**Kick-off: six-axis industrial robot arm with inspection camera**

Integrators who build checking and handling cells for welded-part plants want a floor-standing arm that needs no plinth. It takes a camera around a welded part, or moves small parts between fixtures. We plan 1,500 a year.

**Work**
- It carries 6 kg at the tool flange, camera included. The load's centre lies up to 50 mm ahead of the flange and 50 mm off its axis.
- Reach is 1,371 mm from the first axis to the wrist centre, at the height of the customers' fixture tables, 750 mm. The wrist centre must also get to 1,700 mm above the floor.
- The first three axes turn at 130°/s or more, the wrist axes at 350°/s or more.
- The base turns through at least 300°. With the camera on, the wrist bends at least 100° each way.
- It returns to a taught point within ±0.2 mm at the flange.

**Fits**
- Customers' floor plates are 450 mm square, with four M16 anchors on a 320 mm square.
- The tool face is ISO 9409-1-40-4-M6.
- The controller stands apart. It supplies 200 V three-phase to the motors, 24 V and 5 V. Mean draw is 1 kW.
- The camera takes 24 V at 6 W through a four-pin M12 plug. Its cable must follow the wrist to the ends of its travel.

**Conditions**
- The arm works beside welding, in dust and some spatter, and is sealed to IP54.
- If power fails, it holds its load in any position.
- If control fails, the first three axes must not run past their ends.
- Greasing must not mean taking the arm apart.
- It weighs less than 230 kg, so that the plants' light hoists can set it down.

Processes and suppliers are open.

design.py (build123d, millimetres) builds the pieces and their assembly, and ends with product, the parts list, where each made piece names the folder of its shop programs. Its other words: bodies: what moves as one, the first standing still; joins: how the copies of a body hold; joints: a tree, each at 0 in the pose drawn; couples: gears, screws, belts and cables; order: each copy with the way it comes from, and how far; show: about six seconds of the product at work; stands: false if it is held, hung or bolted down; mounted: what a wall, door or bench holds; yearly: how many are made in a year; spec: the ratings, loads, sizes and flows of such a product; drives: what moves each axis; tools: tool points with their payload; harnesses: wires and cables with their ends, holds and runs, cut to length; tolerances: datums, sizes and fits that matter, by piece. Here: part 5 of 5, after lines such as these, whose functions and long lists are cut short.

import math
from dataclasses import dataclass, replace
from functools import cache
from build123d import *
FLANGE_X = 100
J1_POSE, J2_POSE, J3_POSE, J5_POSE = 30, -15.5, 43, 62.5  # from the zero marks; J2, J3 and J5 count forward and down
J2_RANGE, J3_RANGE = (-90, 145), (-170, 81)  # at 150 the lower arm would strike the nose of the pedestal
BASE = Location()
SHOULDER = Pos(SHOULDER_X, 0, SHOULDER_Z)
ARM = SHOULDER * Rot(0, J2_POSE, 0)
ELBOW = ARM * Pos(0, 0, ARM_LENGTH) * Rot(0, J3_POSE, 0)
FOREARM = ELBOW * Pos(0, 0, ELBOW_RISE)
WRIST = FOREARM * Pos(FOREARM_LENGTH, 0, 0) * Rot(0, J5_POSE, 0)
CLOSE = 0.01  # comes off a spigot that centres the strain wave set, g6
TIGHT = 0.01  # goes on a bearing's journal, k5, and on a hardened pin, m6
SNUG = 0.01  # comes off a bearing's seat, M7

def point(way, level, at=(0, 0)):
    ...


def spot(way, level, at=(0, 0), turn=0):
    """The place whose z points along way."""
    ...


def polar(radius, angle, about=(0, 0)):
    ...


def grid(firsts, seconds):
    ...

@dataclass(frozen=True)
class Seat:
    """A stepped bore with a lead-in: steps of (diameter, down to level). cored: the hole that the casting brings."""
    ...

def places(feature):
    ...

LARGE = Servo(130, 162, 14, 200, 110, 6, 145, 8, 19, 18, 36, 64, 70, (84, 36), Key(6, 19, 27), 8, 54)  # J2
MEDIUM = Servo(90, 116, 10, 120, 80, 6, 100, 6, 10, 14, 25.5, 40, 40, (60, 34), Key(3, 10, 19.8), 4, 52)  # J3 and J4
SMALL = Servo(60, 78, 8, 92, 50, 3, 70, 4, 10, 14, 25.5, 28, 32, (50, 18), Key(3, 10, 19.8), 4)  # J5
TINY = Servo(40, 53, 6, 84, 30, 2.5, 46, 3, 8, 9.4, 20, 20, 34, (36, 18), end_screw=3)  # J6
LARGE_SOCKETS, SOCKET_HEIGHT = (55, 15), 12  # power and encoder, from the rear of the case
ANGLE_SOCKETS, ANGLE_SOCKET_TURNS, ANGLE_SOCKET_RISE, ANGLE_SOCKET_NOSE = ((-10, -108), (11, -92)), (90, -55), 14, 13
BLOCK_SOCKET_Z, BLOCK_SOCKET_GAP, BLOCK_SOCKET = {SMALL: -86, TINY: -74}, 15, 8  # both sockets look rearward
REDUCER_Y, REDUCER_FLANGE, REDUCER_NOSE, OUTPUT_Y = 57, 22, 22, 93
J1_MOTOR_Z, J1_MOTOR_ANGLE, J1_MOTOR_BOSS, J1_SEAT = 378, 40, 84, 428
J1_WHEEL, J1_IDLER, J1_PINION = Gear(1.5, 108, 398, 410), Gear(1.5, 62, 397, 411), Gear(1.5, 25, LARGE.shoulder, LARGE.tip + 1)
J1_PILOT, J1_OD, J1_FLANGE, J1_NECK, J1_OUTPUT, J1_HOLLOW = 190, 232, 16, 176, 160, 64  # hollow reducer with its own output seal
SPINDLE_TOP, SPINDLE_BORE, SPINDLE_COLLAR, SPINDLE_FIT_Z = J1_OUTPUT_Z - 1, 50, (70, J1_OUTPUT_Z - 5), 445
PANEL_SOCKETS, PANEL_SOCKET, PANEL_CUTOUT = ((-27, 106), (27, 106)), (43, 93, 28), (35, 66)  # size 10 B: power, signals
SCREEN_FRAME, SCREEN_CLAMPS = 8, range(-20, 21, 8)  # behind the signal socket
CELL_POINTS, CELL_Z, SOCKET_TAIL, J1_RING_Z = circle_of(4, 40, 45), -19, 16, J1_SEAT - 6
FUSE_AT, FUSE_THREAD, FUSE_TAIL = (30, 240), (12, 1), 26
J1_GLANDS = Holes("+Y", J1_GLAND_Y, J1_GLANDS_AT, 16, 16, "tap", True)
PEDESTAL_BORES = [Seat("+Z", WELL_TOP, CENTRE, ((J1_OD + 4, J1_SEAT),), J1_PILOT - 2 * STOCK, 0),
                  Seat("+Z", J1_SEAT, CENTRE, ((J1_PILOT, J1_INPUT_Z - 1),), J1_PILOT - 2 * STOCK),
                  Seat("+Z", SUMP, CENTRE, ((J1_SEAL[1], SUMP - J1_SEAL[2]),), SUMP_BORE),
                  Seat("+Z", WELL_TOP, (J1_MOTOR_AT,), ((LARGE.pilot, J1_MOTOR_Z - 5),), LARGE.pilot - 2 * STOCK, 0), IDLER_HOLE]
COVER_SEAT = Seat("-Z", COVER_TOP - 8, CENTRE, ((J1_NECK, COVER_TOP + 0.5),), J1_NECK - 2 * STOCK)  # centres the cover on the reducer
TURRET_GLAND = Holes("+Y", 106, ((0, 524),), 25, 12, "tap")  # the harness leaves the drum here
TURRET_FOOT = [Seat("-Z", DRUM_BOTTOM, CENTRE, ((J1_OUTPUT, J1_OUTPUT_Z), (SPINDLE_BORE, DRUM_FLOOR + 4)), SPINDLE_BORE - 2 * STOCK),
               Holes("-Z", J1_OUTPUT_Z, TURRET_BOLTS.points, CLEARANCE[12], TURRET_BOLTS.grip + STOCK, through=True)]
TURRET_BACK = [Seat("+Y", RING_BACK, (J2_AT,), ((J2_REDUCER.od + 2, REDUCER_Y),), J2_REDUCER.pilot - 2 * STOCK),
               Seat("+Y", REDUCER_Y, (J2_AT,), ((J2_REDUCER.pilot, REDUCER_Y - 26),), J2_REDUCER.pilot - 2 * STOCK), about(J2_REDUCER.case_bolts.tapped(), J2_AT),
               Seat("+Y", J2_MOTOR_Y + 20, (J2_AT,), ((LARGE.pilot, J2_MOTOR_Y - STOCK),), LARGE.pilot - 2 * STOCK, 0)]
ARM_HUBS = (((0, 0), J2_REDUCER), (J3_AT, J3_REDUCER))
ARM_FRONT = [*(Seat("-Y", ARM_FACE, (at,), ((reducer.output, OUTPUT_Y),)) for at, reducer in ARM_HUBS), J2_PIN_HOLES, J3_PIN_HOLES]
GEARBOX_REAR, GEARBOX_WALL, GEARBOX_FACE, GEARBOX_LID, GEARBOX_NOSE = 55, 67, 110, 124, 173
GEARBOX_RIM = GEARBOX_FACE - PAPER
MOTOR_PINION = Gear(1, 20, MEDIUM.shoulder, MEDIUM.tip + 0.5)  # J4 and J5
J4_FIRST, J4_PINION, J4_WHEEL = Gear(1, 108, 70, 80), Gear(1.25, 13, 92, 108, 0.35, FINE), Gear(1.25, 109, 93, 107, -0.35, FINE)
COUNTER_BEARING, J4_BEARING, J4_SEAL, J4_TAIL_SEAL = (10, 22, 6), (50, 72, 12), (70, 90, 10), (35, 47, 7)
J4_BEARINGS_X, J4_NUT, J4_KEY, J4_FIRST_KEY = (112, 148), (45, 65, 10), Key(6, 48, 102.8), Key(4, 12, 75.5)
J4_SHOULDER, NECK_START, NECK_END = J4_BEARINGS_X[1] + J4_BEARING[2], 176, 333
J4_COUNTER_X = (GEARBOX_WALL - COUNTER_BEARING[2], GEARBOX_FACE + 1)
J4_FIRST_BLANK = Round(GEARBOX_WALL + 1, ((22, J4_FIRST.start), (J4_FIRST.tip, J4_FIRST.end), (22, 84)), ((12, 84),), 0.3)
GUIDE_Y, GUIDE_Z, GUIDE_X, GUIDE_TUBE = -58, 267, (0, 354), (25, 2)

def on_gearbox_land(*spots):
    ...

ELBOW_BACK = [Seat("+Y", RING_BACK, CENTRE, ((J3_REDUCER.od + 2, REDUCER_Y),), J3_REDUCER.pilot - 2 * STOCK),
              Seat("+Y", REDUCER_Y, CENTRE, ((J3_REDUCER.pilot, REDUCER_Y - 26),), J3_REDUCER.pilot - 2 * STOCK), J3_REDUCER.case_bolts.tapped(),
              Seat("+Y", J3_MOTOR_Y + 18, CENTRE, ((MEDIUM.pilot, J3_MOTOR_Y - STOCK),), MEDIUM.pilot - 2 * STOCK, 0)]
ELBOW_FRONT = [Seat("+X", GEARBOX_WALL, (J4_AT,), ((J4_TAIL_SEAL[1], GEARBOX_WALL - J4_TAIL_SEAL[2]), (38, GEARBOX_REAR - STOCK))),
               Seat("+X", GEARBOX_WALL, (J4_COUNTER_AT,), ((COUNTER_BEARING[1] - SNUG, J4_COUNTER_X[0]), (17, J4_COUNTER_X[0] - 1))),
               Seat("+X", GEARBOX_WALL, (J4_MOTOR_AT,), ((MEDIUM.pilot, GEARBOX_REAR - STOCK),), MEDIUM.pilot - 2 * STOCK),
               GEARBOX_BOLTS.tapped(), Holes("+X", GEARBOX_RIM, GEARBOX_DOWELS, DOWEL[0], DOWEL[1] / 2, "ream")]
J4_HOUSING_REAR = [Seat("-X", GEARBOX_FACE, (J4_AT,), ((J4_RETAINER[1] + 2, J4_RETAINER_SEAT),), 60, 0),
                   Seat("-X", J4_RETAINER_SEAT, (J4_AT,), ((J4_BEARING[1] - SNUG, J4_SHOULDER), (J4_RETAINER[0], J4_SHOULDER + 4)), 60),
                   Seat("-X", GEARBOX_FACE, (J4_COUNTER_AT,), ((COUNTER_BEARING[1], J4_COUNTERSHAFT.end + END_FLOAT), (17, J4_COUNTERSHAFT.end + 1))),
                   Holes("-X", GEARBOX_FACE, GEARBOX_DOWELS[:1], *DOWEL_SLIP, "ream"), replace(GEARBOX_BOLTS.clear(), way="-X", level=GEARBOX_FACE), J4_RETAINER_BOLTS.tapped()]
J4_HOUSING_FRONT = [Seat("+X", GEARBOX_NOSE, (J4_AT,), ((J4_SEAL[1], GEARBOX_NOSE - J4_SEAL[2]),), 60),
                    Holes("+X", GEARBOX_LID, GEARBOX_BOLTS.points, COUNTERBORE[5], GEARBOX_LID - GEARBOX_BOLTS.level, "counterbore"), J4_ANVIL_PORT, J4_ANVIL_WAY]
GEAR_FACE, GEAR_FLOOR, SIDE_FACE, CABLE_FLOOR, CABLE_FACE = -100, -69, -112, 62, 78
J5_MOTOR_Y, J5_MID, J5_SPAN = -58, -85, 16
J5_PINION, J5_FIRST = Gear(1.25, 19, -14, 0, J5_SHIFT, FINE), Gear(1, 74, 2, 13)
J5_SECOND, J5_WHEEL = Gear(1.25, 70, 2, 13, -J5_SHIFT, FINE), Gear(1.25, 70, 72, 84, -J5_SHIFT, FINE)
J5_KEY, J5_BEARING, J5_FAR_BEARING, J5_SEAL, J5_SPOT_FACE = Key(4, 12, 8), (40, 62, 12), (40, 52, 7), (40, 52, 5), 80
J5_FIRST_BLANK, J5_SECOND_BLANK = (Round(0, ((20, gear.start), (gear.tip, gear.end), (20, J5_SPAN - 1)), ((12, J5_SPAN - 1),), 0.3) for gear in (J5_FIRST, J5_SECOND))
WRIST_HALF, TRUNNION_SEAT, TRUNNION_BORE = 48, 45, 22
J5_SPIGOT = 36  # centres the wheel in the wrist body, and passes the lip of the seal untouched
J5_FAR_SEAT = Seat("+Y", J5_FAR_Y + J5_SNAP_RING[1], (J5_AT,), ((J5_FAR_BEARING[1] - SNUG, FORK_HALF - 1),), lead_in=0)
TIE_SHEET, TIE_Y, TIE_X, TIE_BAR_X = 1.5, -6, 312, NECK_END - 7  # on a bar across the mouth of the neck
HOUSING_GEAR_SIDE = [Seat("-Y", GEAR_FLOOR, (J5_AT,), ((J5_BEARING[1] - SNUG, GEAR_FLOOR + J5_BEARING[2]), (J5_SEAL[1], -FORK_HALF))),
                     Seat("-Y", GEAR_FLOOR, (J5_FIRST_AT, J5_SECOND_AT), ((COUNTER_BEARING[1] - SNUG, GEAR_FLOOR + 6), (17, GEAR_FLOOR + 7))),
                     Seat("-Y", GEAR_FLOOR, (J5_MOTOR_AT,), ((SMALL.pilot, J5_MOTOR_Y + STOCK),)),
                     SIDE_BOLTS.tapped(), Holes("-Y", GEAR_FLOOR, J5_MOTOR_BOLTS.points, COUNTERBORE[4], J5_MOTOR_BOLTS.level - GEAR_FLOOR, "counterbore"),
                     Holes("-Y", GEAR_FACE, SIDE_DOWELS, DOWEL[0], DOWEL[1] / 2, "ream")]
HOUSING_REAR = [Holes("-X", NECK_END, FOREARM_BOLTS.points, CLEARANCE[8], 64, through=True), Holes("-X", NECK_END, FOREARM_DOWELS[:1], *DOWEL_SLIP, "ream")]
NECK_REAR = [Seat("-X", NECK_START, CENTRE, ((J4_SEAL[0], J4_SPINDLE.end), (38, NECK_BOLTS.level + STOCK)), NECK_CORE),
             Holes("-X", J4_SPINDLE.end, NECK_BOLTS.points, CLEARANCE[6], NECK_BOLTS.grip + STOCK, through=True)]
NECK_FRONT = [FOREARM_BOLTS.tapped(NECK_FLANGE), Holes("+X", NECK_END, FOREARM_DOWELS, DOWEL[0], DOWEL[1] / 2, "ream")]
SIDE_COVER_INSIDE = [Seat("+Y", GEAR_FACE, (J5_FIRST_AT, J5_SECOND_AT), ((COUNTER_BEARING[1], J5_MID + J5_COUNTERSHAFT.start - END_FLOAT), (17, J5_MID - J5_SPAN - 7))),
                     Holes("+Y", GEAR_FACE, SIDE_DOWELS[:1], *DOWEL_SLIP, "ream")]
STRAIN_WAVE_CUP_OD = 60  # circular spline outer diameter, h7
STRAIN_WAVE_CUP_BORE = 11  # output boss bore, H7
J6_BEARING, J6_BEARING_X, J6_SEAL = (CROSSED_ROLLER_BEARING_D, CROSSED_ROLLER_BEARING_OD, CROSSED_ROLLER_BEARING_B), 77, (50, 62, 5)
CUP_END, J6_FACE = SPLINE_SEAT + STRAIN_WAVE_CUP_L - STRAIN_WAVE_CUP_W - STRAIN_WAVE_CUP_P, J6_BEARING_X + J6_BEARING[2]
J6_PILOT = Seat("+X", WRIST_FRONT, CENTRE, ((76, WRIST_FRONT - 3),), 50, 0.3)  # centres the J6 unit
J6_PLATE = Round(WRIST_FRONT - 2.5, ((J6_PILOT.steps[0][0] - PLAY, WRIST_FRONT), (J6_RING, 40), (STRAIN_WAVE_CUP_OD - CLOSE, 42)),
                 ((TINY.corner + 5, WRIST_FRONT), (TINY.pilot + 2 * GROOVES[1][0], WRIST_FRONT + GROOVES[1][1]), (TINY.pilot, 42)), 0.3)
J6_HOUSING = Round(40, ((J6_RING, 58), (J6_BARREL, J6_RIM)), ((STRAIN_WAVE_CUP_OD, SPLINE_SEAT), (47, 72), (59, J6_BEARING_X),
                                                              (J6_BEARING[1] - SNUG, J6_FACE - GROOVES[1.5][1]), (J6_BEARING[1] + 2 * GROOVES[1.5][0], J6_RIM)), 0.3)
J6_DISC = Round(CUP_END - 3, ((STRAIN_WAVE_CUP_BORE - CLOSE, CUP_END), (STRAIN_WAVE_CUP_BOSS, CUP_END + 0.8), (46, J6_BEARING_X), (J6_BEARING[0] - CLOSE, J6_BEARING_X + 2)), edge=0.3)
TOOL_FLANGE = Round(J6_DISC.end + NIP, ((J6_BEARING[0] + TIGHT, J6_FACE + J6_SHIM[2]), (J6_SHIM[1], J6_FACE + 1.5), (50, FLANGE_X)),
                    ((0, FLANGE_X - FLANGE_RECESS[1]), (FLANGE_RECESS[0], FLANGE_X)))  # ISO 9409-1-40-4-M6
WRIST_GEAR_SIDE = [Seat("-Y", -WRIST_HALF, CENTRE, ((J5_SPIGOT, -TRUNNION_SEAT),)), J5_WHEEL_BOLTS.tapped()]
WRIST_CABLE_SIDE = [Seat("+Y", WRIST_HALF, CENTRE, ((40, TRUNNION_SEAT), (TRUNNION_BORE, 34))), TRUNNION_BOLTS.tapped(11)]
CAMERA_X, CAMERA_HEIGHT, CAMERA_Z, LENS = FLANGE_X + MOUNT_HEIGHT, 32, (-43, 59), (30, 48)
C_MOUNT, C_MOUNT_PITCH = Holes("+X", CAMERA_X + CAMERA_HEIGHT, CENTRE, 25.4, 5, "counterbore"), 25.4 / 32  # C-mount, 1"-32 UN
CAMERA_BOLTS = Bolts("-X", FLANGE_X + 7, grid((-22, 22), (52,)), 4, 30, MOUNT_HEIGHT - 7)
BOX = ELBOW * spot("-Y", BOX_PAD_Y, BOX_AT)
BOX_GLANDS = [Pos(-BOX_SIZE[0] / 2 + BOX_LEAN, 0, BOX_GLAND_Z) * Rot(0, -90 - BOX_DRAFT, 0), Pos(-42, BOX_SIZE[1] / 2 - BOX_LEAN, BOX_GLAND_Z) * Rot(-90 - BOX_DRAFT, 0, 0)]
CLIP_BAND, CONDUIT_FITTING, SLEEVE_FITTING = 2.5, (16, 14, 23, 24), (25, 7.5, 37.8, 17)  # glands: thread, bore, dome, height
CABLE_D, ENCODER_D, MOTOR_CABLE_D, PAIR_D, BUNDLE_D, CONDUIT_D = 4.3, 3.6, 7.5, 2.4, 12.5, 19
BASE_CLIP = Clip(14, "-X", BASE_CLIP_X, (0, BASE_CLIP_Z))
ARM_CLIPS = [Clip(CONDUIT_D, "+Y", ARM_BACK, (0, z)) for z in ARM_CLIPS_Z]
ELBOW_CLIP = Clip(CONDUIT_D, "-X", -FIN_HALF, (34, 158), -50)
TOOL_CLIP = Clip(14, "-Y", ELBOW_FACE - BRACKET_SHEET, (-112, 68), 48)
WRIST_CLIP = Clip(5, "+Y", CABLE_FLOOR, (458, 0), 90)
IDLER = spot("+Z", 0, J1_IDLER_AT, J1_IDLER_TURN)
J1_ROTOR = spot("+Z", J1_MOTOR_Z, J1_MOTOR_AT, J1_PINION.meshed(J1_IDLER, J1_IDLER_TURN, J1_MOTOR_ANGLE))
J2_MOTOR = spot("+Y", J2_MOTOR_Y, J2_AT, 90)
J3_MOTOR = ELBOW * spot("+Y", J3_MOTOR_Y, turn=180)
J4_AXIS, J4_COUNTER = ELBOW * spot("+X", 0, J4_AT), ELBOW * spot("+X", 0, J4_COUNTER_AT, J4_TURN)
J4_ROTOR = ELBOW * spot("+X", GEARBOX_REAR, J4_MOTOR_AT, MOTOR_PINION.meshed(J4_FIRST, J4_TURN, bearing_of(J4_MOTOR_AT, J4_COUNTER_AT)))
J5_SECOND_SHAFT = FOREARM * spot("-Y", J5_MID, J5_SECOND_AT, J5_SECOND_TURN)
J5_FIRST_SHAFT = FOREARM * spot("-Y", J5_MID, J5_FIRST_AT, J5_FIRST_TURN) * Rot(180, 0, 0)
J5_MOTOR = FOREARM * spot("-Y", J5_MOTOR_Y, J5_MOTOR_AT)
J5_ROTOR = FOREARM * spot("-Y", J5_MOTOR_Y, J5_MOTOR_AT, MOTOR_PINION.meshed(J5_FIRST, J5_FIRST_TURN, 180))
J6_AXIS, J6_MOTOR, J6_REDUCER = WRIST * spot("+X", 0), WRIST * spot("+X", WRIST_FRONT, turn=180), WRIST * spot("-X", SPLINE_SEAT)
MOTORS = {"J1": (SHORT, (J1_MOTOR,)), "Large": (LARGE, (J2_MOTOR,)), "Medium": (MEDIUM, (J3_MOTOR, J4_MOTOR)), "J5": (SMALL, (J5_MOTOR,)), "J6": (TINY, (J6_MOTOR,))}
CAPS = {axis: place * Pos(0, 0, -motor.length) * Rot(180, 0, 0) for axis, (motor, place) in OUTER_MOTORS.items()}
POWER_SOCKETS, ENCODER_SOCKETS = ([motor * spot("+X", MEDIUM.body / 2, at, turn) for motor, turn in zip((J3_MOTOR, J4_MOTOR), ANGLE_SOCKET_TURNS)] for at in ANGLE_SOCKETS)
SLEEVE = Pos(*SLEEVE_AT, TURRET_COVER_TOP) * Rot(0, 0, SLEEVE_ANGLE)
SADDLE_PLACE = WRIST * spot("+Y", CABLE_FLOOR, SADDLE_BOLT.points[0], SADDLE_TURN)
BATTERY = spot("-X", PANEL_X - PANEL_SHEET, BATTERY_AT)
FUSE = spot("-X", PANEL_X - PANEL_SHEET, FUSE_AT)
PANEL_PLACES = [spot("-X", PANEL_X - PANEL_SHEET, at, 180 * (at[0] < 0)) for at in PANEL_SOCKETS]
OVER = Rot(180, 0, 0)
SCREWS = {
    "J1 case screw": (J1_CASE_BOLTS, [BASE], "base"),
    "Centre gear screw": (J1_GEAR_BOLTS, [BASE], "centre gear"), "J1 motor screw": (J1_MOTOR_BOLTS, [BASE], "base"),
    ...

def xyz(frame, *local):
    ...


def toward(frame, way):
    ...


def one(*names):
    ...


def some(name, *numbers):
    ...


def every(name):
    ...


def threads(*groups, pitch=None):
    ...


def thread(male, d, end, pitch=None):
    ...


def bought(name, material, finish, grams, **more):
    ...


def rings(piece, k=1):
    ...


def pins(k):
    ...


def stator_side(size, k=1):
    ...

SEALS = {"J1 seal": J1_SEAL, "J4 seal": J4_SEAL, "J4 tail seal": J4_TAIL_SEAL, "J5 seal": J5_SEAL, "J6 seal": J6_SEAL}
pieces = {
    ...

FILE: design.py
    "Fuse holder": bought("panel fuse holder with fuse 5 x 20, F 500 mA", "pa6", "black plastic", 6, threads=thread(True, FUSE_THREAD[0], -10, FUSE_THREAD[1])),
    "Fuse holder nut": bought("panel nut M12 x 1, nylon", "pa6", "black plastic", 0.3, threads=thread(False, FUSE_THREAD[0], -3, FUSE_THREAD[1])),
    "Backup cell": bought("alkaline cell LR14, 1.5 V", "steel", "nickel", 68),
    "Camera": bought("inspection camera 24 V 6 W", "aluminium", "#e8d020 paint", 300, threads=threads(CAMERA_BOLTS.tapped()) + threads(C_MOUNT, pitch=C_MOUNT_PITCH)),
    "Lens": bought("C-mount lens, 25 mm", "aluminium", "dark grey paint", 70, threads=thread(True, C_MOUNT.d, 1 - C_MOUNT.depth, C_MOUNT_PITCH)),
}

bodies = {
    "base": one("Pedestal"),
    "turret": one("Turret", "J1 spindle", "J1 reducer carrier", "J1 output O-ring", "Circlip", "Turret gasket", "Turret cover", "Sleeve gland", "Sleeve front", "Sleeve back", "Sleeve tie", "Turret gland",
                  "Output dowel", *some("Dog bumper", 1, 2), *some("J2 stop pad", 1, 2),
                  "Grease plug-2", "J2 reducer case", "J2 case O-ring", "Large motor O-ring-2", "Large cap-2", *some("Centre bearing inner ring", 1, 2), *some("Cap screw", 3, 4), *stator_side("Large")),
    "lower arm": one("Lower arm", "J2 reducer carrier", "J3 reducer carrier", "J2 output O-ring", "J3 output O-ring", "Arm guard", *some("Stop buffer", 1, 2),
                     *some("J2 stop pin", 1, 2), "J3 stop pin", "J3 stop buffer", *some("Harness clip", 1, 2), *some("Grease nipple", 2, 3),
                     "J2 clamp ring", "J3 clamp ring", *some("Output dowel", 2, 3)),
    "elbow": one("Elbow housing", "J4 housing", "J3 reducer case", "J3 case O-ring", "J4 seal", "J4 tail seal", "Elbow bracket", "Tool clip", "Harness clip-3", "Grease nipple-4",
                 "Junction box", "Box lid", "Camera board", "Guide post", "Guide tube", "J4 gasket", "Lid gasket", "Box plate", *pins(1), *some("Grease plug", 3, 4, 8), *some("Conduit gland", 1, 2), *some("Cap screw", 5, 6, 7, 8),
                 *stator_side("Medium", 1), *stator_side("Medium", 2), "J4 outer spacer", "J4 retainer", *some("J3 stop pad", 1, 2),
                 *(copy for name in ("Gland nut", "Guide bush", "J4 bearing outer ring", "Countershaft bearing outer ring", "Medium cap", "Medium motor O-ring") for copy in some(name, 1, 2))),
    "forearm": one("Forearm neck", "Wrist housing", "J4 spindle", "J4 output wheel", "J4 spacer", "J4 tab washer", "J4 locknut", "Spindle grommet", "Large key-3", "Tie bracket", "Wrist clip", "J5 seal", "J5 bearing outer ring",
                   "Trunnion bearing outer ring", "Side cover", "Cable cover gasket", "Cable cover", *some("J4 bearing inner ring", 1, 2), *pins(2), *pins(3),
                   *some("Countershaft bearing outer ring", 3, 4, 5, 6), "Neck O-ring", "J5 motor O-ring", *some("Grease plug", 5, 6, 7), *stator_side("J5")),
    "wrist": one("Wrist body", "J5 output wheel", "Trunnion", "Trunnion bush", "J5 bearing inner ring", "Trunnion bearing inner ring", "Wrist cap", "Wrist cap gasket", "J6 motor plate", "J6 housing",
                 "J5 shim", "Tie saddle", "Grease nipple-5", "Grease plug-9", "J6 motor O-ring", "J6 plate O-ring", "J6 retainer O-ring", "Circular spline", "J6 bearing outer ring", "J6 retainer", "J6 seal", *stator_side("J6")),
    "flange": one("Tool flange", "Flexspline", "J6 clamp disc", "J6 shim", "J6 bearing inner ring", "Flange pin", "Camera mount", "Camera", "Lens"),
    "centre gear": one("Centre gear", "J1 reducer input", *some("Centre bearing outer ring", 1, 2)),
    "J1 idler": one("J1 idler", *some("Idler bearing outer ring", 1, 2)),
    "J1 rotor": one("J1 motor rotor", "J1 pinion", "J1 pinion washer", "Large key"),
    "J2 rotor": one("Large motor rotor", "J2 reducer input", "Large key-2"),
    "J3 rotor": one("Medium motor rotor", "J3 reducer input", "Small key"),
    "J4 rotor": one("Medium motor rotor-2", "Motor pinion", "Pinion washer", "Small key-2"),
    "J4 counter": one("J4 countershaft", "J4 first wheel", "Countershaft key", "Shim ring", *some("Countershaft bearing inner ring", 1, 2)),
    "J5 rotor": one("J5 motor rotor", "Motor pinion-2", "Pinion washer-2", "Small key-3"),
    "J5 first": one("J5 countershaft", "J5 first wheel", "Countershaft key-2", "Shim ring-2", *some("Countershaft bearing inner ring", 3, 4)),
    "J5 second": one("J5 countershaft-2", "J5 second wheel", "Countershaft key-3", "Shim ring-3", *some("Countershaft bearing inner ring", 5, 6)),
    "J6 rotor": one("J6 motor rotor", "Wave generator", "Generator washer", *some("Set screw", 1, 2)),
}
for screw_name, (_, _, carried_by) in SCREWS.items():
    bodies[carried_by] += every(screw_name)

# One bearing of each countershaft has no housing here: it slides in an H7 bore of the J4 housing or the side cover.
BEARING_FITS = [*((piece, k, *seats) for piece, *seats in (("Centre", "J1 spindle", "Centre gear"), ("J4", "J4 spindle", "J4 housing")) for k in (1, 2)),
                ("Countershaft", 1, "J4 countershaft", "Elbow housing"), ("Countershaft", 2, "J4 countershaft"),
                ("Countershaft", 3, "J5 countershaft"), ("Countershaft", 4, "J5 countershaft", "Wrist housing"),
                ("Countershaft", 5, "J5 countershaft-2", "Wrist housing"), ("Countershaft", 6, "J5 countershaft-2"),
                ("J5", 1, "J5 output wheel", "Wrist housing"), ("Trunnion", 1, "Trunnion", "Wrist housing"), ("J6", 1, "Tool flange", "J6 housing")]
joins = [[ring_copy, *one(seat), "press"] for piece, k, *seats in BEARING_FITS for ring_copy, seat in zip(rings(piece, k), seats)]
joins += [[outer, "J1 idler-1", "press"] for outer in some("Idler bearing outer ring", 1, 2)]
# Lip seals are drawn as fitted; as sold, the case is 0.3 larger and the lip smaller than its shaft
joins += [[*one(seal, seat), "press"] for seal, seat in zip(SEALS, ("Pedestal", "J4 housing", "Elbow housing", "Wrist housing", "J6 retainer"))]
joins += [[pin, f"{seat}-1", "press"] for k, seat in enumerate(("Elbow housing", "Forearm neck", "Wrist housing"), 1) for pin in pins(k)]
joins += [[*one(bush, seat), "glue"] for bush, seat in (("Guide bush-1", "Guide tube"), ("Guide bush-2", "Guide tube"), ("Trunnion bush", "Trunnion"))]
joins += [[*one(a, b), how] for a, b, how in (("Flange pin", "Tool flange", "press"), ("Spindle grommet", "J4 spindle", "press"), ("Circlip", "J1 spindle", "snap"),
                                              ("Guide tube", "Guide post", "clamp"))]
joins += [[*one(wheel, shaft), "press"] for wheel, shaft in (("J4 output wheel", "J4 spindle"), ("J4 first wheel", "J4 countershaft"), ("J5 first wheel", "J5 countershaft"),
                                                             ("J5 second wheel", "J5 countershaft-2"))]
joins += [[f"Output dowel-{k}", f"J{k} reducer carrier-1", "press"] for k in (1, 2, 3)]
joins += [[*one(a, b), "press"] for a, b in (("J1 spindle", "J1 reducer carrier"), ("Idler pin", "Pedestal"), ("End cap", "Pedestal"), ("Stop post", "Stop block"))]
joins += [[pad, f"{seat}-1", "glue"] for name, seat in (("J2 stop pad", "Turret"), ("J3 stop pad", "Elbow housing")) for pad in some(name, 1, 2)]
for pin, sleeve in (("J2 stop pin-1", "Stop buffer-1"), ("J2 stop pin-2", "Stop buffer-2"), ("J3 stop pin-1", "J3 stop buffer-1")):
    joins += [[pin, "Lower arm-1", "press"], [sleeve, pin, "glue"]]
# The sleeve is sewn along its upper seam, wrapped round the leads and tied on the gland; the hook-and-loop tape that shuts its lower seam is not drawn
joins += [[*one("Sleeve back", "Sleeve front"), "sew"], *([*one("Sleeve tie", other), "tie"] for other in ("Sleeve back", "Sleeve front"))]


def hinge(name, on, moves, frame, way="+Z", along=0, travel=None, pose=0):
    joint = {"name": name, "type": "hinge", "on": on, "moves": moves, "at": xyz(frame, point(way, along)), "axis": toward(frame, way)}
    return {**joint, "range": [end - pose for end in travel]} if travel else joint


# Each range is that of the axis alone. Within them the controller keeps the links apart:
# with J2 far forward the pedestal shortens J3, and the camera mount leaves J5 about 120 each way.
joints = [
    hinge("J1", "base", "turret", BASE, "+Z", J1_SEAT, (-170, 170), J1_POSE),
    hinge("J2", "turret", "lower arm", SHOULDER, "+Y", REDUCER_Y, J2_RANGE, J2_POSE),
    hinge("J3", "lower arm", "elbow", ELBOW, "+Y", REDUCER_Y, J3_RANGE, J3_POSE),
    hinge("J4", "elbow", "forearm", FOREARM, "+X", J4_BEARINGS_X[1], (-190, 190)),
    hinge("J5", "forearm", "wrist", WRIST, "+Y", 0, (-140, 140), J5_POSE),
    hinge("J6", "wrist", "flange", WRIST, "+X", J6_FACE, (-360, 360)),
    hinge("centre gear", "base", "centre gear", BASE, along=J1_WHEEL.start),
    hinge("J1 idler", "base", "J1 idler", IDLER, along=J1_IDLER.start),
    *(hinge(name, on, name, frame) for name, on, frame in (
        ("J1 rotor", "base", J1_ROTOR), ("J2 rotor", "turret", J2_MOTOR), ("J3 rotor", "elbow", J3_MOTOR), ("J4 rotor", "elbow", J4_ROTOR),
        ("J4 counter", "elbow", J4_COUNTER * Pos(0, 0, J4_FIRST.end)), ("J5 rotor", "forearm", J5_ROTOR * OVER), ("J5 first", "forearm", J5_FIRST_SHAFT),
        ("J5 second", "forearm", J5_SECOND_SHAFT * OVER), ("J6 rotor", "wrist", J6_MOTOR))),
]


def geared(follows, drive, pinion, wheel, *between):
    return {"follows": follows, "drive": drive, "ratio": -wheel.teeth / pinion.teeth, "between": one(*between)}


def reduced(follows, drive, ratio, *between):
    return {"follows": follows, "drive": drive, "ratio": ratio, "between": one(*between), "unit": True}


couples = [
    reduced("centre gear", "J1", -32.5, "J1 reducer input", "J1 reducer carrier"),
    geared("J1 idler", "centre gear", J1_IDLER, J1_WHEEL, "J1 idler", "Centre gear"),
    geared("J1 rotor", "J1 idler", J1_PINION, J1_IDLER, "J1 pinion", "J1 idler"),
    reduced("J2 rotor", "J2", 141, "J2 reducer input", "J2 reducer carrier"),
    reduced("J3 rotor", "J3", -121, "J3 reducer input", "J3 reducer carrier"),
    geared("J4 counter", "J4", J4_PINION, J4_WHEEL, "J4 countershaft", "J4 output wheel"),
    geared("J4 rotor", "J4 counter", MOTOR_PINION, J4_FIRST, "Motor pinion", "J4 first wheel"),
    geared("J5 second", "J5", J5_PINION, J5_WHEEL, "J5 countershaft-2", "J5 output wheel"),
    geared("J5 first", "J5 second", J5_PINION, J5_SECOND, "J5 countershaft", "J5 second wheel"),
    geared("J5 rotor", "J5 first", MOTOR_PINION, J5_FIRST, "Motor pinion-2", "J5 first wheel"),
    reduced("J6 rotor", "J6", -50, "Wave generator", "Flexspline"),
]
# axis, motor, copy, rated and peak N m at the joint, degrees a second, amps of a phase
AXES = [("J1", "J1", 1, 490, 1200, 150, 5), ("J2", "Large", 1, 490, 1200, 160, 5), ("J3", "Medium", 1, 155, 410, 170, 2.5),
        ("J4", "Medium", 2, 30, 60, 400, 1.2), ("J5", "J5", 1, 25, 50, 400, 1.2), ("J6", "J6", 1, 12, 34, 520, 0.8)]
drives = [{"joint": axis, "by": [f"{size} motor stator-{k}", f"{size} motor rotor-{k}"], "rated": rated, "peak": peak, "speed": speed, "brake": True}
          for axis, size, k, rated, peak, speed, _ in AXES]

# Pilots, seals and sliding bearings sit in H7; a tight bearing's seat is drawn at the middle of M7.
BEARING_SEATS = {bearing[1] - SNUG: "JS7" for bearing in (COUNTER_BEARING, J4_BEARING, J5_BEARING, J5_FAR_BEARING)} | {COUNTER_BEARING[1]: "H7", J5_BEARING[0]: "H7", J5_SPIGOT: "H7"}
FITS = BEARING_SEATS | {d: "H7" for d in (J1_PILOT, J1_OUTPUT, J1_NECK, LARGE.pilot, MEDIUM.pilot, SMALL.pilot, J4_SEAL[0], J6_PILOT.steps[0][0], *(seal[1] for seal in SEALS.values()),
                                          *(d for _, reducer in ARM_HUBS for d in (reducer.pilot, reducer.output)))}
# Zones of position. At worst they take about half of a mesh's backlash, skew J5 by a minute, and leave 0.02 of run-out at the wave generator and 0.035 at the cup.
ZONES = {"bearing": 0.03, "far bearing": 0.04, "dowel": 0.04, "pilot": 0.08, "ground": 0.01, "one chucking": 0.02, "two chuckings": 0.025}
STACK = 0.05  # on each face that sets the end float of a countershaft


def close_bores(*features, placed=(), datums=(), faces=()):
    """placed: the bores and dowel holes that lie in line, or set the centre distances of gears. faces: points on faces that are held to the first datum."""
    found = [{"at": list(at), "place": STACK} for at in faces]
    for feature in features:
        position = {kind: {"position": zone} if feature in placed else {} for kind, zone in ZONES.items()}
        if isinstance(feature, Seat):
            bearing = "far bearing" if feature is J5_FAR_SEAT else "bearing"
            found += [{"at": xyz(BASE, point(feature.way, (above + level) / 2, at)), "d": d, "size": FITS[d], "ra": 1.6, **position[bearing if d in BEARING_SEATS else "pilot"]}
                      for at in feature.points for (d, level), above in zip(feature.steps, (feature.level, *(level for _, level in feature.steps))) if d in FITS]
        elif feature.kind == "ream":
            found += [{"at": xyz(place, 0, 0, -feature.d / 2), "d": feature.d, "size": "H7", **position["dowel"]} for place in places(feature)]
    return {"general": "ISO 2768-mK", "features": found, **({"datums": [list(at) for at in datums]} if datums else {})}


def concentric(blank, made, *diameters):
    """Spigots and bores of a turned piece that centre the strain wave set."""
    return {"general": "ISO 2768-mK", "features": [
        {"at": [0, 0, (start + end) / 2], "d": d, "size": "js6" if steps is blank.outside else "JS6" if d % 1 else "H6", "position": ZONES[made], "ra": 0.8}
        for steps in (blank.outside, blank.inside) for (d, end), start in zip(steps, (blank.start, *(z for _, z in steps))) if d in diameters]}


def between(first, second):
    """Two faces of a turned piece, each as (radius, z)."""
    return close_bores(datums=[(-first[0], 0, first[1])], faces=[(-second[0], 0, second[1])])


def floors(seat):
    return [tuple(point(seat.way, seat.steps[0][1], (a, b + seat.steps[0][0] / 2 - 1))) for a, b in seat.points]


ON_GEAR_FACE, ON_GEARBOX_LAND = (NECK_END + 12, GEAR_FACE, 0), on_gearbox_land((0, -20))[0]
FORK_BORES, WRIST_SEATS = (*HOUSING_GEAR_SIDE, J5_FAR_SEAT), (WRIST_GEAR_SIDE[0], replace(WRIST_CABLE_SIDE[0], steps=WRIST_CABLE_SIDE[0].steps[:1]))
tolerances = {
    "Pedestal": close_bores(*PEDESTAL_BORES, placed=PEDESTAL_BORES), "Gear cover": close_bores(COVER_SEAT), "Turret": close_bores(*TURRET_FOOT, *TURRET_BACK), "Lower arm": close_bores(*ARM_FRONT),
    "Elbow housing": close_bores(*ELBOW_BACK, *ELBOW_FRONT, placed=ELBOW_FRONT, datums=[(GEARBOX_RIM, *ON_GEARBOX_LAND)], faces=floors(ELBOW_FRONT[1])),
    "J4 housing": close_bores(*J4_HOUSING_REAR, *J4_HOUSING_FRONT, placed=J4_HOUSING_REAR + J4_HOUSING_FRONT, datums=[(GEARBOX_FACE, *ON_GEARBOX_LAND)], faces=floors(J4_HOUSING_REAR[2])),
    "Forearm neck": close_bores(*NECK_REAR, *NECK_FRONT),
    "Wrist housing": close_bores(*FORK_BORES, *HOUSING_REAR, placed=FORK_BORES, datums=[ON_GEAR_FACE], faces=floors(HOUSING_GEAR_SIDE[1])),
    "Side cover": close_bores(*SIDE_COVER_INSIDE, placed=SIDE_COVER_INSIDE, datums=[ON_GEAR_FACE], faces=floors(SIDE_COVER_INSIDE[0])),
    "Wrist body": close_bores(*WRIST_SEATS, J6_PILOT, placed=WRIST_SEATS, datums=[*floors(WRIST_SEATS[0]), (J5_SPIGOT / 2, -TRUNNION_SEAT - 1, 0)], faces=floors(WRIST_SEATS[1])),
    "J4 countershaft": between((6, J4_COUNTER_X[1]), (6.3, J4_FIRST_BLANK.end)), "J4 first wheel": between((8, J4_FIRST_BLANK.end), (8, J4_FIRST_BLANK.start)),
    "J5 countershaft": close_bores(datums=[(-6, 0, -J5_SPAN)], faces=[(-8, 0, J5_PINION.end), (-5.3, 0, J5_SPAN)]),
    **{name: between((8, blank.start), (8, blank.end)) for name, blank in (("J5 first wheel", J5_FIRST_BLANK), ("J5 second wheel", J5_SECOND_BLANK))},
    "J6 motor plate": concentric(J6_PLATE, "one chucking", TINY.pilot, STRAIN_WAVE_CUP_OD - CLOSE), "J6 housing": concentric(J6_HOUSING, "two chuckings", STRAIN_WAVE_CUP_OD, J6_BEARING[1] - SNUG),
    "J6 clamp disc": concentric(J6_DISC, "ground", STRAIN_WAVE_CUP_BORE - CLOSE, J6_BEARING[0] - CLOSE), "Tool flange": concentric(TOOL_FLANGE, "ground", J6_BEARING[0] + TIGHT),
}


# ---------------------------------------------------------------- Order of assembly

def put(frame, way, travel, *names):
    """A step for each name; a list goes in as one."""
    return [{"put": one(*name) if isinstance(name, list) else one(name), "from": toward(frame, way), "travel": travel} for name in names]


def fasten(*names):
    return [step for name in names for bolts, frames, _ in [SCREWS[name]] for step in put(frames[0], bolts.way, bolts.length + 3, every(name))]


def bench(name, first, *steps):
    return {"group": name, "steps": [{"put": one(*first) if isinstance(first, list) else one(first)}, *steps]}


def motor_group(axis, size, k, *steps):
    """A motor with what its shaft carries, its O-ring and its cap."""
    if cap := CAPS.get(axis):
        n = int(axis[1])
        frame, copy = ("Large", n) if n < 3 else ("Medium", n - 2)
        steps = (*put(cap, "-Z", 60, f"{frame} motor O-ring-{copy}"), *steps, *put(cap, "+Z", 60, f"{frame} cap-{copy}"),
                 *put(cap, "+Y", 12, f"Cap screw-{2 * n - 1}"), *put(cap, "-Y", 12, f"Cap screw-{2 * n}"))
    return bench(f"{axis} motor", [*stator_side(size, k), f"{size} motor rotor-{k}"], *steps)


def countershaft_group(name, shaft, k, frame, wheel):
    return bench(name, shaft, *put(frame, "+X", 15, f"Countershaft key-{k}"), *put(frame, "+Z", 30, wheel, f"Shim ring-{k}", rings("Countershaft", 2 * k)),
                 *put(frame, "-Z", 15, rings("Countershaft", 2 * k - 1)))


# The arm's harness is drawn in through the open column, drum and neck with bare crimp contacts; the round plugs' housings, clips, panel, covers and the wrist housing follow it.
order = [
    {"put": one("Pedestal")}, {"put": one("Base bracket"), "path": [[0, -45, 0], [0, 0, -130]]}, *fasten("Base bracket screw"),
    bench("idler", "J1 idler", *put(BASE, "-Z", 20, rings("Idler", 1), "Shim ring-4"), *put(BASE, "+Z", 20, *some("Shim ring", 6, 7), rings("Idler", 2), "Shim ring-5")),
    {"put": ["@idler"], "path": [[*polar(J1_IDLER.centres(J1_PINION), J1_MOTOR_ANGLE), 0], [0, 0, 70]]}, *put(BASE, "+Z", 100, "Idler pin", "End cap", "J1 seal"),
    bench("centre gear", "Centre gear", *put(BASE, "+Z", 40, rings("Centre", 1), rings("Centre", 2))),
    bench("J1 reducer", ["J1 reducer case", "J1 reducer carrier", "J1 reducer input"], *put(BASE, "+Z", 130, "J1 spindle", "Output dowel", "J1 neck O-ring", "J1 output O-ring"),
          *put(BASE, "-Z", 70, "J1 case O-ring", "@centre gear", "Circlip"), *fasten("Centre gear screw")),
    *put(BASE, "+Z", 100, "@J1 reducer"), *fasten("J1 case screw"),
    motor_group("J1", "J1", 1, *put(J1_ROTOR, "+X", 15, "Large key"), *put(BASE, "+Z", 30, "J1 pinion", "J1 pinion washer"), *fasten("J1 pinion screw, thread lock")),
    {"put": ["@J1 motor"], "path": [[0, 0, -50], [*polar(160, J1_MOTOR_ANGLE), 0]]}, *put(BASE, "-Z", 280, every("J1 motor screw")),
    *put(BASE, "+Y", 110, "Grease nipple", "Cable gland", "Encoder gland", "Drain pipe", "Grease plug"),
    *put(BASE, "+Z", 50, "Gear cover gasket", "Gear cover"), *fasten("Gear cover screw"),
    bench("stop", "Stop block", *put(BASE, "+Z", 40, "Stop post")), *put(BASE, "+Z", 40, "@stop"), *fasten("Stop block screw"), *put(BASE, "+Z", 40, "Zero block"), *fasten("Zero block screw"),
    *put(BASE, "-X", 20, "Panel gasket"),
    *put(BASE, "+Z", 70, "Turret"), *fasten("Turret screw"), *put(BASE, "+Y", 60, "Turret gland", "Dog bumper", some("J2 stop pad", 1, 2)), *put(BASE, "-Y", 20, "Dog bumper-2"),
    bench("J2 reducer", ["J2 reducer case", "J2 reducer carrier"], *put(BASE, "-Y", 20, "J2 case O-ring"), *put(BASE, "+Y", 15, "J2 output O-ring", "Output dowel-2")),
    *put(BASE, "+Y", 70, "@J2 reducer"), *fasten("J2 case screw"),
    bench("lower arm", "Lower arm", *put(ARM, "-Y", 60, some("J2 stop pin", 1, 2), "J3 stop pin", some("Stop buffer", 1, 2), "J3 stop buffer"), *put(ARM, "+Y", 50, some("Grease nipple", 2, 3))),
    *put(BASE, "+Y", 80, "@lower arm", "J2 clamp ring"), *fasten("J2 output screw"),
    motor_group("J2", "Large", 1, *put(J2_MOTOR, "+X", 15, "Large key-2"), *put(BASE, "+Y", 30, "J2 reducer input"), *fasten("J2 input screw")),
    *put(BASE, "-Y", 140, "@J2 motor"), *fasten("J2 motor screw"),
    bench("J3 reducer", ["J3 reducer case", "J3 reducer carrier"], *put(BASE, "-Y", 20, "J3 case O-ring"), *put(BASE, "+Y", 15, "J3 output O-ring", "Output dowel-3")),
    bench("J4 counter", "J4 countershaft", *put(J4_COUNTER, "+Z", 20, rings("Countershaft", 2))),
    bench("J4 spindle", "J4 housing", *put(J4_AXIS, "-Z", 70, rings("J4", 2), "J4 outer spacer", "J4 spacer", rings("J4", 1), "J4 retainer"), *fasten("J4 retainer screw"),
          *put(J4_AXIS, "+Z", 130, "J4 seal", "J4 spindle", "Grease nipple-4"), *put(J4_AXIS, "+X", 70, "Large key-3"),
          *put(J4_AXIS, "-Z", 70, "@J4 counter", "J4 output wheel", "J4 tab washer", "J4 locknut"),
          *put(J4_COUNTER, "+X", 15, "Countershaft key"), *put(J4_COUNTER, "-Z", 40, "J4 first wheel", "Shim ring", rings("Countershaft", 1)), *put(J4_COUNTER, "+Z", 30, "Grease plug-8")),
    bench("elbow", "Elbow housing", *put(ELBOW, "+Y", 70, some("J3 stop pad", 1, 2), "@J3 reducer"), *fasten("J3 case screw"),
          *put(ELBOW, "+X", 70, "J4 tail seal", pins(1), "J4 gasket", "@J4 spindle"), *fasten("J4 housing screw"),
          *put(ELBOW, "-Y", 20, "Elbow bracket"), *fasten("Elbow bracket screw, thread lock")),
    *put(ELBOW, "-Y", 40, "@elbow"), *put(ELBOW, "+Y", 50, "J3 clamp ring"), *fasten("J3 output screw"),
    motor_group("J4", "Medium", 2, *put(J4_ROTOR, "+X", 15, "Small key-2"), *put(J4_ROTOR, "+Z", 20, "Motor pinion", "Pinion washer"), *fasten("J4 pinion screw, thread lock")),
    *put(ELBOW, "-X", 36, "@J4 motor"), *fasten("J4 motor screw"),
    motor_group("J3", "Medium", 1, *put(J3_MOTOR, "+X", 15, "Small key"), *put(BASE, "+Y", 30, "J3 reducer input"), *fasten("J3 input screw")),
    *put(ELBOW, "-Y", 100, "@J3 motor"), *fasten("J3 motor screw"),
    bench("neck", "Forearm neck", *put(FOREARM, "-X", 15, "Neck O-ring")),
    *put(FOREARM, "+X", 20, "@neck"), *fasten("Neck screw"), *put(FOREARM, "+X", 15, pins(2)),
    *put(FOREARM, "+X", 40, "Tie bracket"), *fasten("Tie bracket screw, thread lock"),
    *put(ELBOW, "+Z", 30, "Guide post"), *fasten("Guide post screw"), *put(ELBOW, "+X", 120, "Guide tube"), *fasten("Guide clamp screw"),
    *put(ELBOW, "-X", 12, "Guide bush"), *put(ELBOW, "+X", 12, "Guide bush-2"),
    *put(BOX, "+Z", 45, "Junction box", "Box plate"), *fasten("Box screw"),
    *(step for k, place in enumerate(BOX_GLANDS, 1) for step in put(BOX * place, "+Z", 15, f"Conduit gland-{k}") + put(BOX * place, "-Z", 10, f"Gland nut-{k}")),
    *put(BOX, "+Z", 40, "Camera board"), *fasten("Board screw", "Base earth screw", "Arm earth screw"),
    *put(BASE, "-X", 180, "Base clip"), *fasten("Base clip screw"), *put(ARM, "+Y", 30, some("Harness clip", 1, 2)), *fasten("Arm clip screw"),
    *put(ELBOW, "-X", 20, "Harness clip-3"), *fasten("Elbow clip screw"), *put(ELBOW, "-Y", 20, "Tool clip"), *fasten("Tool clip screw"),
    bench("panel", "Connector panel", *put(BASE, "-X", 30, "Panel socket", ["Panel socket-2", "Screen frame"]), *fasten("Socket screw"), *put(BASE, "-X", 30, "Battery case"), *fasten("Battery case screw"),
          *put(BASE, "-X", 60, some("Backup cell", 1, 2, 3, 4), "Battery lid"), *fasten("Battery lid screw"), *put(BASE, "-X", 30, "Fuse holder"), *put(BASE, "+X", 30, "Fuse holder nut")),
    *put(BASE, "-X", 45, "@panel"), *fasten("Panel screw"),
    *put(BASE, "-X", 200, "Turret gasket", "Turret cover"), *fasten("Turret cover screw"), *put(BASE, "+Z", 20, "Sleeve gland"),
    bench("sleeve", "Sleeve back", *put(SLEEVE, "-Y", 20, "Sleeve front")), {"put": ["@sleeve"], "in_place": "opened"}, {"put": one("Sleeve tie"), "in_place": "tied"},
    *put(FOREARM, "-X", 18, "Spindle grommet"), *put(ARM, "+Y", 40, "Arm guard"), *fasten("Guard screw"),
    motor_group("J5", "J5", 1, *put(J5_MOTOR, "+Z", 30, "J5 motor O-ring"), *put(J5_ROTOR, "+X", 15, "Small key-3"), *put(J5_ROTOR, "+Z", 20, "Motor pinion-2", "Pinion washer-2"), *fasten("J5 pinion screw, thread lock")),
    bench("wrist housing", "Wrist housing", *put(FOREARM, "+Y", 180, "@J5 motor"), *fasten("J5 motor screw"),
          *put(FOREARM, "-Y", 60, "J5 seal")),
    *put(FOREARM, "+X", 90, "@wrist housing"), *fasten("Forearm screw"),
    motor_group("J6", "J6", 1, *put(WRIST, "+X", 30, "J6 motor O-ring", "J6 motor plate", "J6 plate O-ring"), *fasten("J6 motor screw"), *put(WRIST, "+X", 20, "Wave generator", "Generator washer"),
                *fasten("Generator screw, thread lock"), *put(J6_REDUCER, "+X", 45, "Set screw"), *put(J6_REDUCER, "-Y", 45, "Set screw-2")),
    bench("flange", "Tool flange", *put(WRIST, "+X", 20, "Flange pin")),
    bench("J6 output", "J6 housing", *put(WRIST, "+X", 30, rings("J6"), "J6 retainer O-ring", "J6 retainer"), *fasten("Retainer screw"), *put(WRIST, "+X", 30, "J6 shim", "@flange", "J6 seal"),
          *put(WRIST, "-X", 45, "J6 clamp disc", ["Flexspline", "Circular spline"]), *fasten("Cup screw", "Spline screw"),
          *put(WRIST, "+Z", 20, "Grease nipple-5"), *put(WRIST, "-Z", 20, "Grease plug-9")),
    bench("wrist", "Wrist body", *put(WRIST, "+X", 120, "@J6 motor", "@J6 output"), *fasten("J6 housing screw")),
    bench("J5 output", "J5 output wheel", *put(FOREARM, "+Y", 30, rings("J5"))), bench("trunnion", "Trunnion", *put(FOREARM, "-Y", 30, "J5 shim", rings("Trunnion"))),
    *put(FOREARM, "+X", 170, "@wrist"), *put(FOREARM, "-Y", 70, "@J5 output"), *fasten("J5 wheel screw"),
    *put(FOREARM, "+Y", 40, "@trunnion", "Trunnion bush"), *fasten("Trunnion screw"), *put(FOREARM, "+Y", 20, "Tie saddle"), *fasten("Saddle screw"),
    countershaft_group("J5 first", "J5 countershaft", 2, J5_FIRST_SHAFT, "J5 first wheel"),
    countershaft_group("J5 second", "J5 countershaft-2", 3, J5_SECOND_SHAFT, "J5 second wheel"),

    *put(FOREARM, "-Y", 50, "@J5 first", "@J5 second", pins(3), "Side cover"), *fasten("Side cover screw", "Vent screw"),
    *put(BASE, "+X", 20, "Grease plug-2"), *put(ELBOW, "-X", 20, "Grease plug-3"), *put(ELBOW, "+Y", 20, "Grease plug-4"), *put(FOREARM, "-Y", 20, some("Grease plug", 5, 6, 7)),
    *put(WRIST, "+X", 20, "Camera mount"), *fasten("Mount screw"), *put(WRIST, "+X", 20, "Camera", "Lens"),
    {"put": every("Camera screw"), "path": [[far * v for v in toward(WRIST, way)] for way, far in (("-X", CAMERA_BOLTS.length + 10), ("+Z", 40))]},
    *put(FOREARM, "+Y", 25, "Wrist clip"), *fasten("Wrist clip screw"),
    *put(FOREARM, "+Y", 20, "Cable cover gasket", "Cable cover"), *fasten("Cable cover screw"), *put(WRIST, "-X", 20, "Wrist cap gasket", "Wrist cap"), *fasten("Wrist cap screw"),
    *put(BOX, "+Z", 20, "Lid gasket", "Box lid"), *fasten("Lid screw"),
]

# ---------------------------------------------------------------- Wiring
# The controller stands apart and feeds the two sockets on the panel; its stop chain drops the drives and the brakes.
#   200 V three-phase from one servo amplifier an axis: power socket to each motor, the amps as in AXES, three times that at the peak
#   24 V, 2.4 A from the brake outputs: power socket to each brake, in the motor's plug
#   5 V, 0.9 A and one RS-485 pair an axis: signal socket to each encoder, in a screened cable of twisted pairs; in the wrist, a screened pair and four wires
#   screens: from a contact of each encoder's plug to a clamp of the screen frame, which a wire of its own earths to the pedestal
#   6 V, 0.1 mA from the four cells: through the fuse, two splices and the signal socket to each encoder
#   earth: power socket to a screw inside the pedestal and one under the guard of the lower arm, and to each motor, whose flange earths its link
#   24 V, 0.3 A, trigger and result: signal socket to the camera board, and from there to the camera
# The leads lie loose where they twist, in conduit round J2 and J3, and in closed sleeves wherever else they are outside. Those of J6 part under the cable cover, and coil round J5.

def plug(copy, by, place, **more):
    return {"on": one(copy)[0], "by": by, "at": xyz(place, 0, 0, 0), "out": toward(place, "+Z"), "row": toward(place, "+X"), **more}


def earthed(name, link, out, k=0):
    bolts, (frame,), _ = SCREWS[name]
    return {"on": one(link)[0], "by": "ring M5", "at": xyz(frame * places(bolts.tapped())[k], 0, 0, 0), "out": toward(frame, out), "row": toward(frame, bolts.way)}


def clipped(copy, frame, clip):
    return {"by": one(copy)[0], "at": xyz(frame * clip.place, 0, 0, clip.d / 2 + CLIP_BAND), "along": toward(frame * clip.place, "+Y")}


def in_gland(copy, place):
    return {"by": one(copy)[0], "at": xyz(place, 0, 0, 8), "along": toward(place, "+Z")}


def breakout(frame, way, *at, **more):
    return {"at": xyz(frame, *at), "along": toward(frame, way), **more}


def via(frame, *points):
    return [xyz(frame, *at) for at in points]


def covered(cover, *run):
    return {"via": list(run), "cover": cover}


ANGLE_MOUTH = spot("+X", ANGLE_SOCKET_NOSE, (0, ANGLE_SOCKET_RISE))
ends = {name: plug(f"Panel socket-{k}", "ferrule", place * Pos(0, 0, -SOCKET_TAIL) * OVER,
                   pins={str(n): xyz(place, 5 * x, 8 * y, -SOCKET_TAIL) for n, (y, x) in enumerate(grid(range(-3, 4), (-2.5, -1.5, -0.5, 0.5, 1.5, 2.5)), 1)}
                   | {"PE1": xyz(place, 0, 30, -SOCKET_TAIL), "PE2": xyz(place, 0, -30, -SOCKET_TAIL)}, keyed=f"coding pins in position {k}")
        for k, (name, place) in enumerate(zip(("power", "signals"), PANEL_PLACES), 1)}
ends["signals"]["pins"] |= {f"S{n}": xyz(PANEL_PLACES[1], PANEL_CUTOUT[0] / 2 - 2, y, -SOCKET_TAIL - SCREEN_FRAME) for n, y in enumerate(SCREEN_CLAMPS, 1)}
wrist_ends = {}
for side, (lead, large, medium, angled) in enumerate((("motor", "M23 6", "M17 7", POWER_SOCKETS), ("encoder", "M12 8", "M12 8", ENCODER_SOCKETS))):
    for k, size in enumerate(("J1", "Large"), 1):
        motor, (place,) = MOTORS[size]
        ends[f"J{k} {lead}"] = plug(f"{size} motor case", large, place * spot("+X", motor.body / 2 + SOCKET_HEIGHT, (0, LARGE_SOCKETS[side] - motor.length)), fitted_in_place=True)
        ends[f"J{k + 2} {lead}"] = plug(f"{('Power', 'Encoder')[side]} socket-{k}", medium, angled[k - 1] * ANGLE_MOUTH, keyed=f"insert in position {k}", fitted_in_place=True)
    small = ("Micro-Fit 2x3", "DF11 2x4")[side]
    for axis, harness_ends in (("J5", ends), ("J6", wrist_ends)):
        motor, (place,) = MOTORS[axis]
        socket = spot("-Z", BLOCK_SOCKET_Z[motor] - 6, (motor.body / 2 + BLOCK_SOCKET / 2, (side - 0.5) * BLOCK_SOCKET_GAP), 90)
        harness_ends[f"{axis} {lead}"] = plug(f"{axis} motor case", small, place * socket)
    ends[f"J5 {lead}"]["after"] = "Forearm screw-1"
    for harness_ends, name, way, mate in ((ends, f"J6 {lead}", "-X", f"Wrist.{lead}"), (wrist_ends, lead, "+X", f"Arm.J6 {lead}")):
        harness_ends[name] = {"by": small, "at": xyz(FOREARM, 385, 62, (side - 0.5) * 36), "out": toward(FOREARM, way), "row": toward(FOREARM, "+Z"), "body": "forearm", "mates": mate,
                              "keyed": "the other gender than J5's"}
ends |= {"battery": plug("Battery case", "lead", BATTERY * Pos(0, 0, CELL_Z - 3) * OVER, pitch=10), "board": {"board": "Camera board-1", "ref": "J1", "fitted_in_place": True},
         "plus": breakout(BASE, "-Z", -80, -55, 130, by="splice"), "minus": breakout(BASE, "-Z", -68, -48, 130, by="splice")}
ends |= {"fuse": plug("Fuse holder", "solder", FUSE * Pos(0, 0, -FUSE_TAIL) * OVER, pitch=5), "base earth": earthed("Base earth screw", "Pedestal", "-Z"),
         "screen earth": earthed("Base earth screw", "Pedestal", "-Z", 1), "arm earth": earthed("Arm earth screw", "Lower arm", "-Z")}
GLAND_PLACES = [BOX * place for place in BOX_GLANDS]
holds = {"cells": breakout(BASE, "-Z", -90, -35, 168), "column": breakout(BASE, "-Z", -82, 0, 68), "base": clipped("Base clip", BASE, BASE_CLIP),
         "J1 gland": in_gland("Cable gland", places(J1_GLANDS)[0]), "encoder gland": in_gland("Encoder gland", places(J1_GLANDS)[1]),
         "drum": breakout(BASE, "+Z", 0, 0, SPINDLE_TOP - 10), "sleeve": in_gland("Sleeve gland", SLEEVE), "J2": breakout(SLEEVE, "+X", 150, 0, 45),
         "turret": in_gland("Turret gland", places(TURRET_GLAND)[0]), "arm foot": clipped("Harness clip", ARM, ARM_CLIPS[0]), "arm head": clipped("Harness clip-2", ARM, ARM_CLIPS[1]),
         "elbow": clipped("Harness clip-3", ELBOW, ELBOW_CLIP), "tool": clipped("Tool clip", ELBOW, TOOL_CLIP), "box in": in_gland("Conduit gland-1", GLAND_PLACES[0]),
         "neck": breakout(FOREARM, "+X", TIE_X, TIE_Y + 6, 0, tie="Tie bracket-1")}
runs = [
    ["power", 85, "column"], ["signals", 85, "column"], ["battery", 60, "cells"], ["cells", 50, "plus"], ["cells", 50, "minus"], ["cells", 110, "signals"], ["cells", 125, "fuse"],
    ["power", 200, [-95, -40, 170], "base earth"], ["signals", 190, [-95, 10, 170], "screen earth"], ["arm foot", 135, "arm earth"],
    ["column", 250, [-65, 35, 175], "J1 gland", 190, [5, 235, 240], "J1 motor"], ["column", 225, [-60, 40, 150], "encoder gland", 185, [10, 225, 195], "J1 encoder"],
    ["column", 155, [-41, 0, 26], "base", 385, "drum", 150, [0, 12, 508], [0, 55, 524], "turret"],
    covered("sleeve", "drum", 95, "sleeve", 190, *via(SLEEVE, (35, 0, 57)), "J2", 130, *via(SLEEVE, (220, 10, 25)), "J2 motor"), ["J2", 160, *via(SLEEVE, (230, -10, 35)), "J2 encoder"],
    covered("conduit 14", "turret", 560, [40, 205, 600], [160, 200, 790], "arm foot"), covered("sleeve", "arm foot", 225, "arm head"),
    covered("conduit 14", "arm head", 550, *via(ARM, (10, 195, 620)), *via(ELBOW, (-30, 130, 190)), "elbow"),
    covered("sleeve", "elbow", 220, *via(ELBOW, (-45, -8, 105), (-72, -22, 30)), "J3 motor"), ["elbow", 190, *via(ELBOW, (-45, -8, 105)), "J3 encoder"],
    covered("sleeve", "elbow", 170, "J4 motor"), ["elbow", 225, "J4 encoder"],
    covered("sleeve", "elbow", 560, *via(FOREARM, (-85, 5, 25), (-50, 0, 0), (45, 0, 0), (180, 0, 0)), "neck"),
    ["neck", 190, *via(FOREARM, (350, 40, -4), (400, 68, -5)), "J5 motor"], ["neck", 190, *via(FOREARM, (350, 40, 4), (400, 68, 5)), "J5 encoder"],
    ["neck", 110, "J6 motor"], ["neck", 110, "J6 encoder"],
    ["elbow", 190, *via(ELBOW, (-60, -18, 60)), "tool"], covered("conduit 10", "tool", 530, *via(ELBOW, (-255, -70, 155), (-100, -150, 140)), "box in"), ["box in", 105, "board"],
]
wires = [["CELLS+", "battery.1", "fuse.1", "AWG24 red", 0.001], ["BATTERY+", "fuse.2", "plus.1", "AWG24 red", 0.001], ["BATTERY-", "battery.2", "minus.1", "AWG24 black", 0.001],
         ["PE", "power.PE1", "base earth.1", "2.5 mm2 green-yellow PTFE flex", 0], ["PE", "power.PE2", "arm earth.1", "2.5 mm2 green-yellow PTFE flex", 0],
         ["SCREEN", "signals.PE1", "screen earth.1", "2.5 mm2 pink PTFE flex", 0]]
cables = []
ENCODER_CORES = (("{} 5V", "red", 0.15), ("{} 0V", "black", 0.15), ("{} DATA+", "white", 0.02), ("{} DATA-", "blue", 0.02), ("BATTERY+", "pink", 0.001), ("BATTERY-", "grey", 0.001))
SCREEN_PIN = "7"  # takes the drain wire, and is bonded to the encoder's case


def motor_wires(axis, cores, start, before=0):
    return [[f"{axis} {net}", f"{start}.{before + n}", f"{axis} motor.{n}", f"{wire} PTFE flex 600 V", load] for n, (net, wire, load) in enumerate(cores, 1)]


def encoder_cores(axis, screen, before=0):
    return [[net.format(axis), str(before + n), str(n), colour, load] for n, (net, colour, load) in enumerate(ENCODER_CORES, 1)] + [["SCREEN", screen, SCREEN_PIN, "clear", 0]]


for k, (axis, *_, amps) in enumerate(AXES):
    size = "0.75 mm2" if amps > 3 else "AWG20" if amps > 2 else "AWG22"
    cores = [("U", f"{size} red", amps), ("V", f"{size} white", amps), ("W", f"{size} black", amps), ("PE", f"{size} green-yellow", 0),
             ("BRAKE+", "AWG24 brown", 0.4), ("BRAKE-", "AWG24 blue", 0.4)]
    if axis == "J1":
        cables.append({"kind": "6x0.75 motor cable, 600 V", "d": 7.5, "from": "power", "to": "J1 motor",
                       "cores": [[f"J1 {net}", str(n), str(n), wire.split()[-1], load] for n, (net, wire, load) in enumerate(cores, 1)]})
    else:
        wires += motor_wires(axis, cores, "power", 6 * k)
    wires += [["BATTERY+", "plus.1", f"signals.{6 * k + 5}", "AWG26 pink PTFE", 0.001], ["BATTERY-", "minus.1", f"signals.{6 * k + 6}", "AWG26 grey PTFE", 0.001]]
    cables.append({"kind": "6x0.08 screened robot cable, twisted pairs, with drain wire", "d": ENCODER_D, "from": "signals", "to": f"{axis} encoder", "cores": encoder_cores(axis, f"S{k + 1}", 6 * k)})
    if axis == "J6":
        wrist_wires = motor_wires(axis, [(net, "AWG26 " + wire.split()[-1], load) for net, wire, load in cores], "motor")
wrist_pair = {"kind": "2x0.08 screened robot cable, twisted pair, with drain wire", "d": PAIR_D, "from": "encoder", "to": "J6 encoder", "cores": []}
for net, first, second, colour, load in encoder_cores("J6", SCREEN_PIN):
    if "DATA" in net or net == "SCREEN":
        wrist_pair["cores"].append([net, first, second, colour, load])
    else:
        wrist_wires.append([net, f"encoder.{first}", f"J6 encoder.{second}", f"AWG28 {colour} PTFE flex", load])
COIL_Y, COIL_RADII, COIL_TURN = 69.5, (20, 32), 810 + J5_POSE
COIL = [point("Y", COIL_Y, polar(COIL_RADII[0] + (COIL_RADII[1] - COIL_RADII[0]) * k / 18, COIL_TURN * k / 18)) for k in range(1, 19)]


def camera_cable(start, first_pin, end, supply, end_pins=(1, 2, 3, 4)):
    cores = ((supply, "brown", 0.3), ("TRIGGER", "white", 0.01), ("RESULT", "black", 0.01), ("GND", "blue", 0.3))
    return {"kind": "4x0.14 screened robot cable", "d": CABLE_D, "from": start, "to": end,
            "cores": [[net, str(first_pin + n), str(end_pins[n]), colour, load] for n, (net, colour, load) in enumerate(cores)]}


M12_PINS = (1, 2, 4, 3)  # IEC 61076-2-101: 3 is 0 V, blue, and 4 the output, black
CAMERA_SOCKET = WRIST * spot("+X", CAMERA_X + CAMERA_HEIGHT, (0, 36))  # under the front edge, for an angled, screw-locked plug
# The camera cable slides through the guide, so that it follows J4, J5 and J6 to their ends
CAMERA_LEAD = 1720
CAMERA_WAY = [(60, -215, 220), (35, -340, 200), (-5, -400, 185), (-25, -280, 205), (-30, -115, 240), *((x, GUIDE_Y, GUIDE_Z) for x in GUIDE_X),
              (465, -35, 260), (600, 0, 250), (735, 30, 185), (785, 15, 80)]
harnesses = [
    {"name": "Arm", "after": "Board screw-1", "ends": ends, "holds": holds, "runs": runs, "wires": wires, "cables": cables + [camera_cable("signals", 37, "board", "VIN")]},
    {"name": "Wrist", "after": "Saddle screw-1", "ends": wrist_ends, "wires": wrist_wires, "cables": [wrist_pair],
     "holds": {"wrist": clipped("Wrist clip", FOREARM, WRIST_CLIP), "saddle": breakout(SADDLE_PLACE, "+Y", 0, 0, COIL_Y - CABLE_FLOOR, tie="Tie saddle-1"), "J6": breakout(WRIST, "-X", -47, 28, 0)},
     "runs": [["motor", 72, "wrist"], ["encoder", 76, "wrist"], covered("braid", "wrist", 500, *via(WRIST, *COIL[::-1]), "saddle"),
              covered("braid", "saddle", 91, *via(WRIST, (4, 67, -6), (-3, 54, -4), (-9, 33, 0)), "J6"),
              ["J6", 95, *via(WRIST, (-80, 0, 8)), "J6 motor"], ["J6", 100, *via(WRIST, (-80, 0, -8)), "J6 encoder"]]},
    {"name": "Camera", "after": "Camera screw-1",
     "ends": {"board": {"board": "Camera board-1", "ref": "J2", "fitted_in_place": True}, "camera": plug("Camera", "M12 4", CAMERA_SOCKET, exit=toward(WRIST, "+Z"))},
     "holds": {"box out": in_gland("Conduit gland-2", GLAND_PLACES[1])},
     "runs": [["board", 135, "box out"], covered("conduit 10", "box out", CAMERA_LEAD, *via(ELBOW, *CAMERA_WAY), "camera")],
     "cables": [camera_cable("board", 1, "camera", "+24V", M12_PINS)]},
]

product = {
    "name": "Six-axis industrial robot arm",
    "yearly": 1500,
    "pieces": pieces, "bodies": bodies, "joins": joins, "joints": joints, "couples": couples, "drives": drives,
    "tolerances": tolerances, "order": order, "harnesses": harnesses,
    "tools": [{"on": "Tool flange-1", "at": xyz(WRIST, FLANGE_X, 0, 0), "payload_kg": 6}],
    "stands": False, "mounted": one("Pedestal"),
    "show": [{"move": {"J1": 55, "J2": 35, "J3": -20, "J4": 0, "J5": -15, "J6": 45}, "seconds": 1.3},
             {"move": {"J1": 20, "J2": 55, "J3": -35, "J4": 40, "J5": -45, "J6": 0}, "seconds": 1.1},
             {"move": {"J1": -45, "J2": 45, "J3": -10, "J4": -40, "J5": -60, "J6": -40}, "seconds": 1.2},
             {"move": {"J1": -120, "J2": 30, "J3": -25, "J4": 0, "J5": -5, "J6": -70}, "seconds": 1.2},
             {"move": {"J1": 0, "J2": 0, "J3": 0, "J4": 0, "J5": 0, "J6": 0}, "seconds": 1.6}],
    "spec": {"grams": 202000, "volts": 200, "watts": 1000, "ip": 54, "mates": [["Tool flange-1", "PCD 40"]]},
}
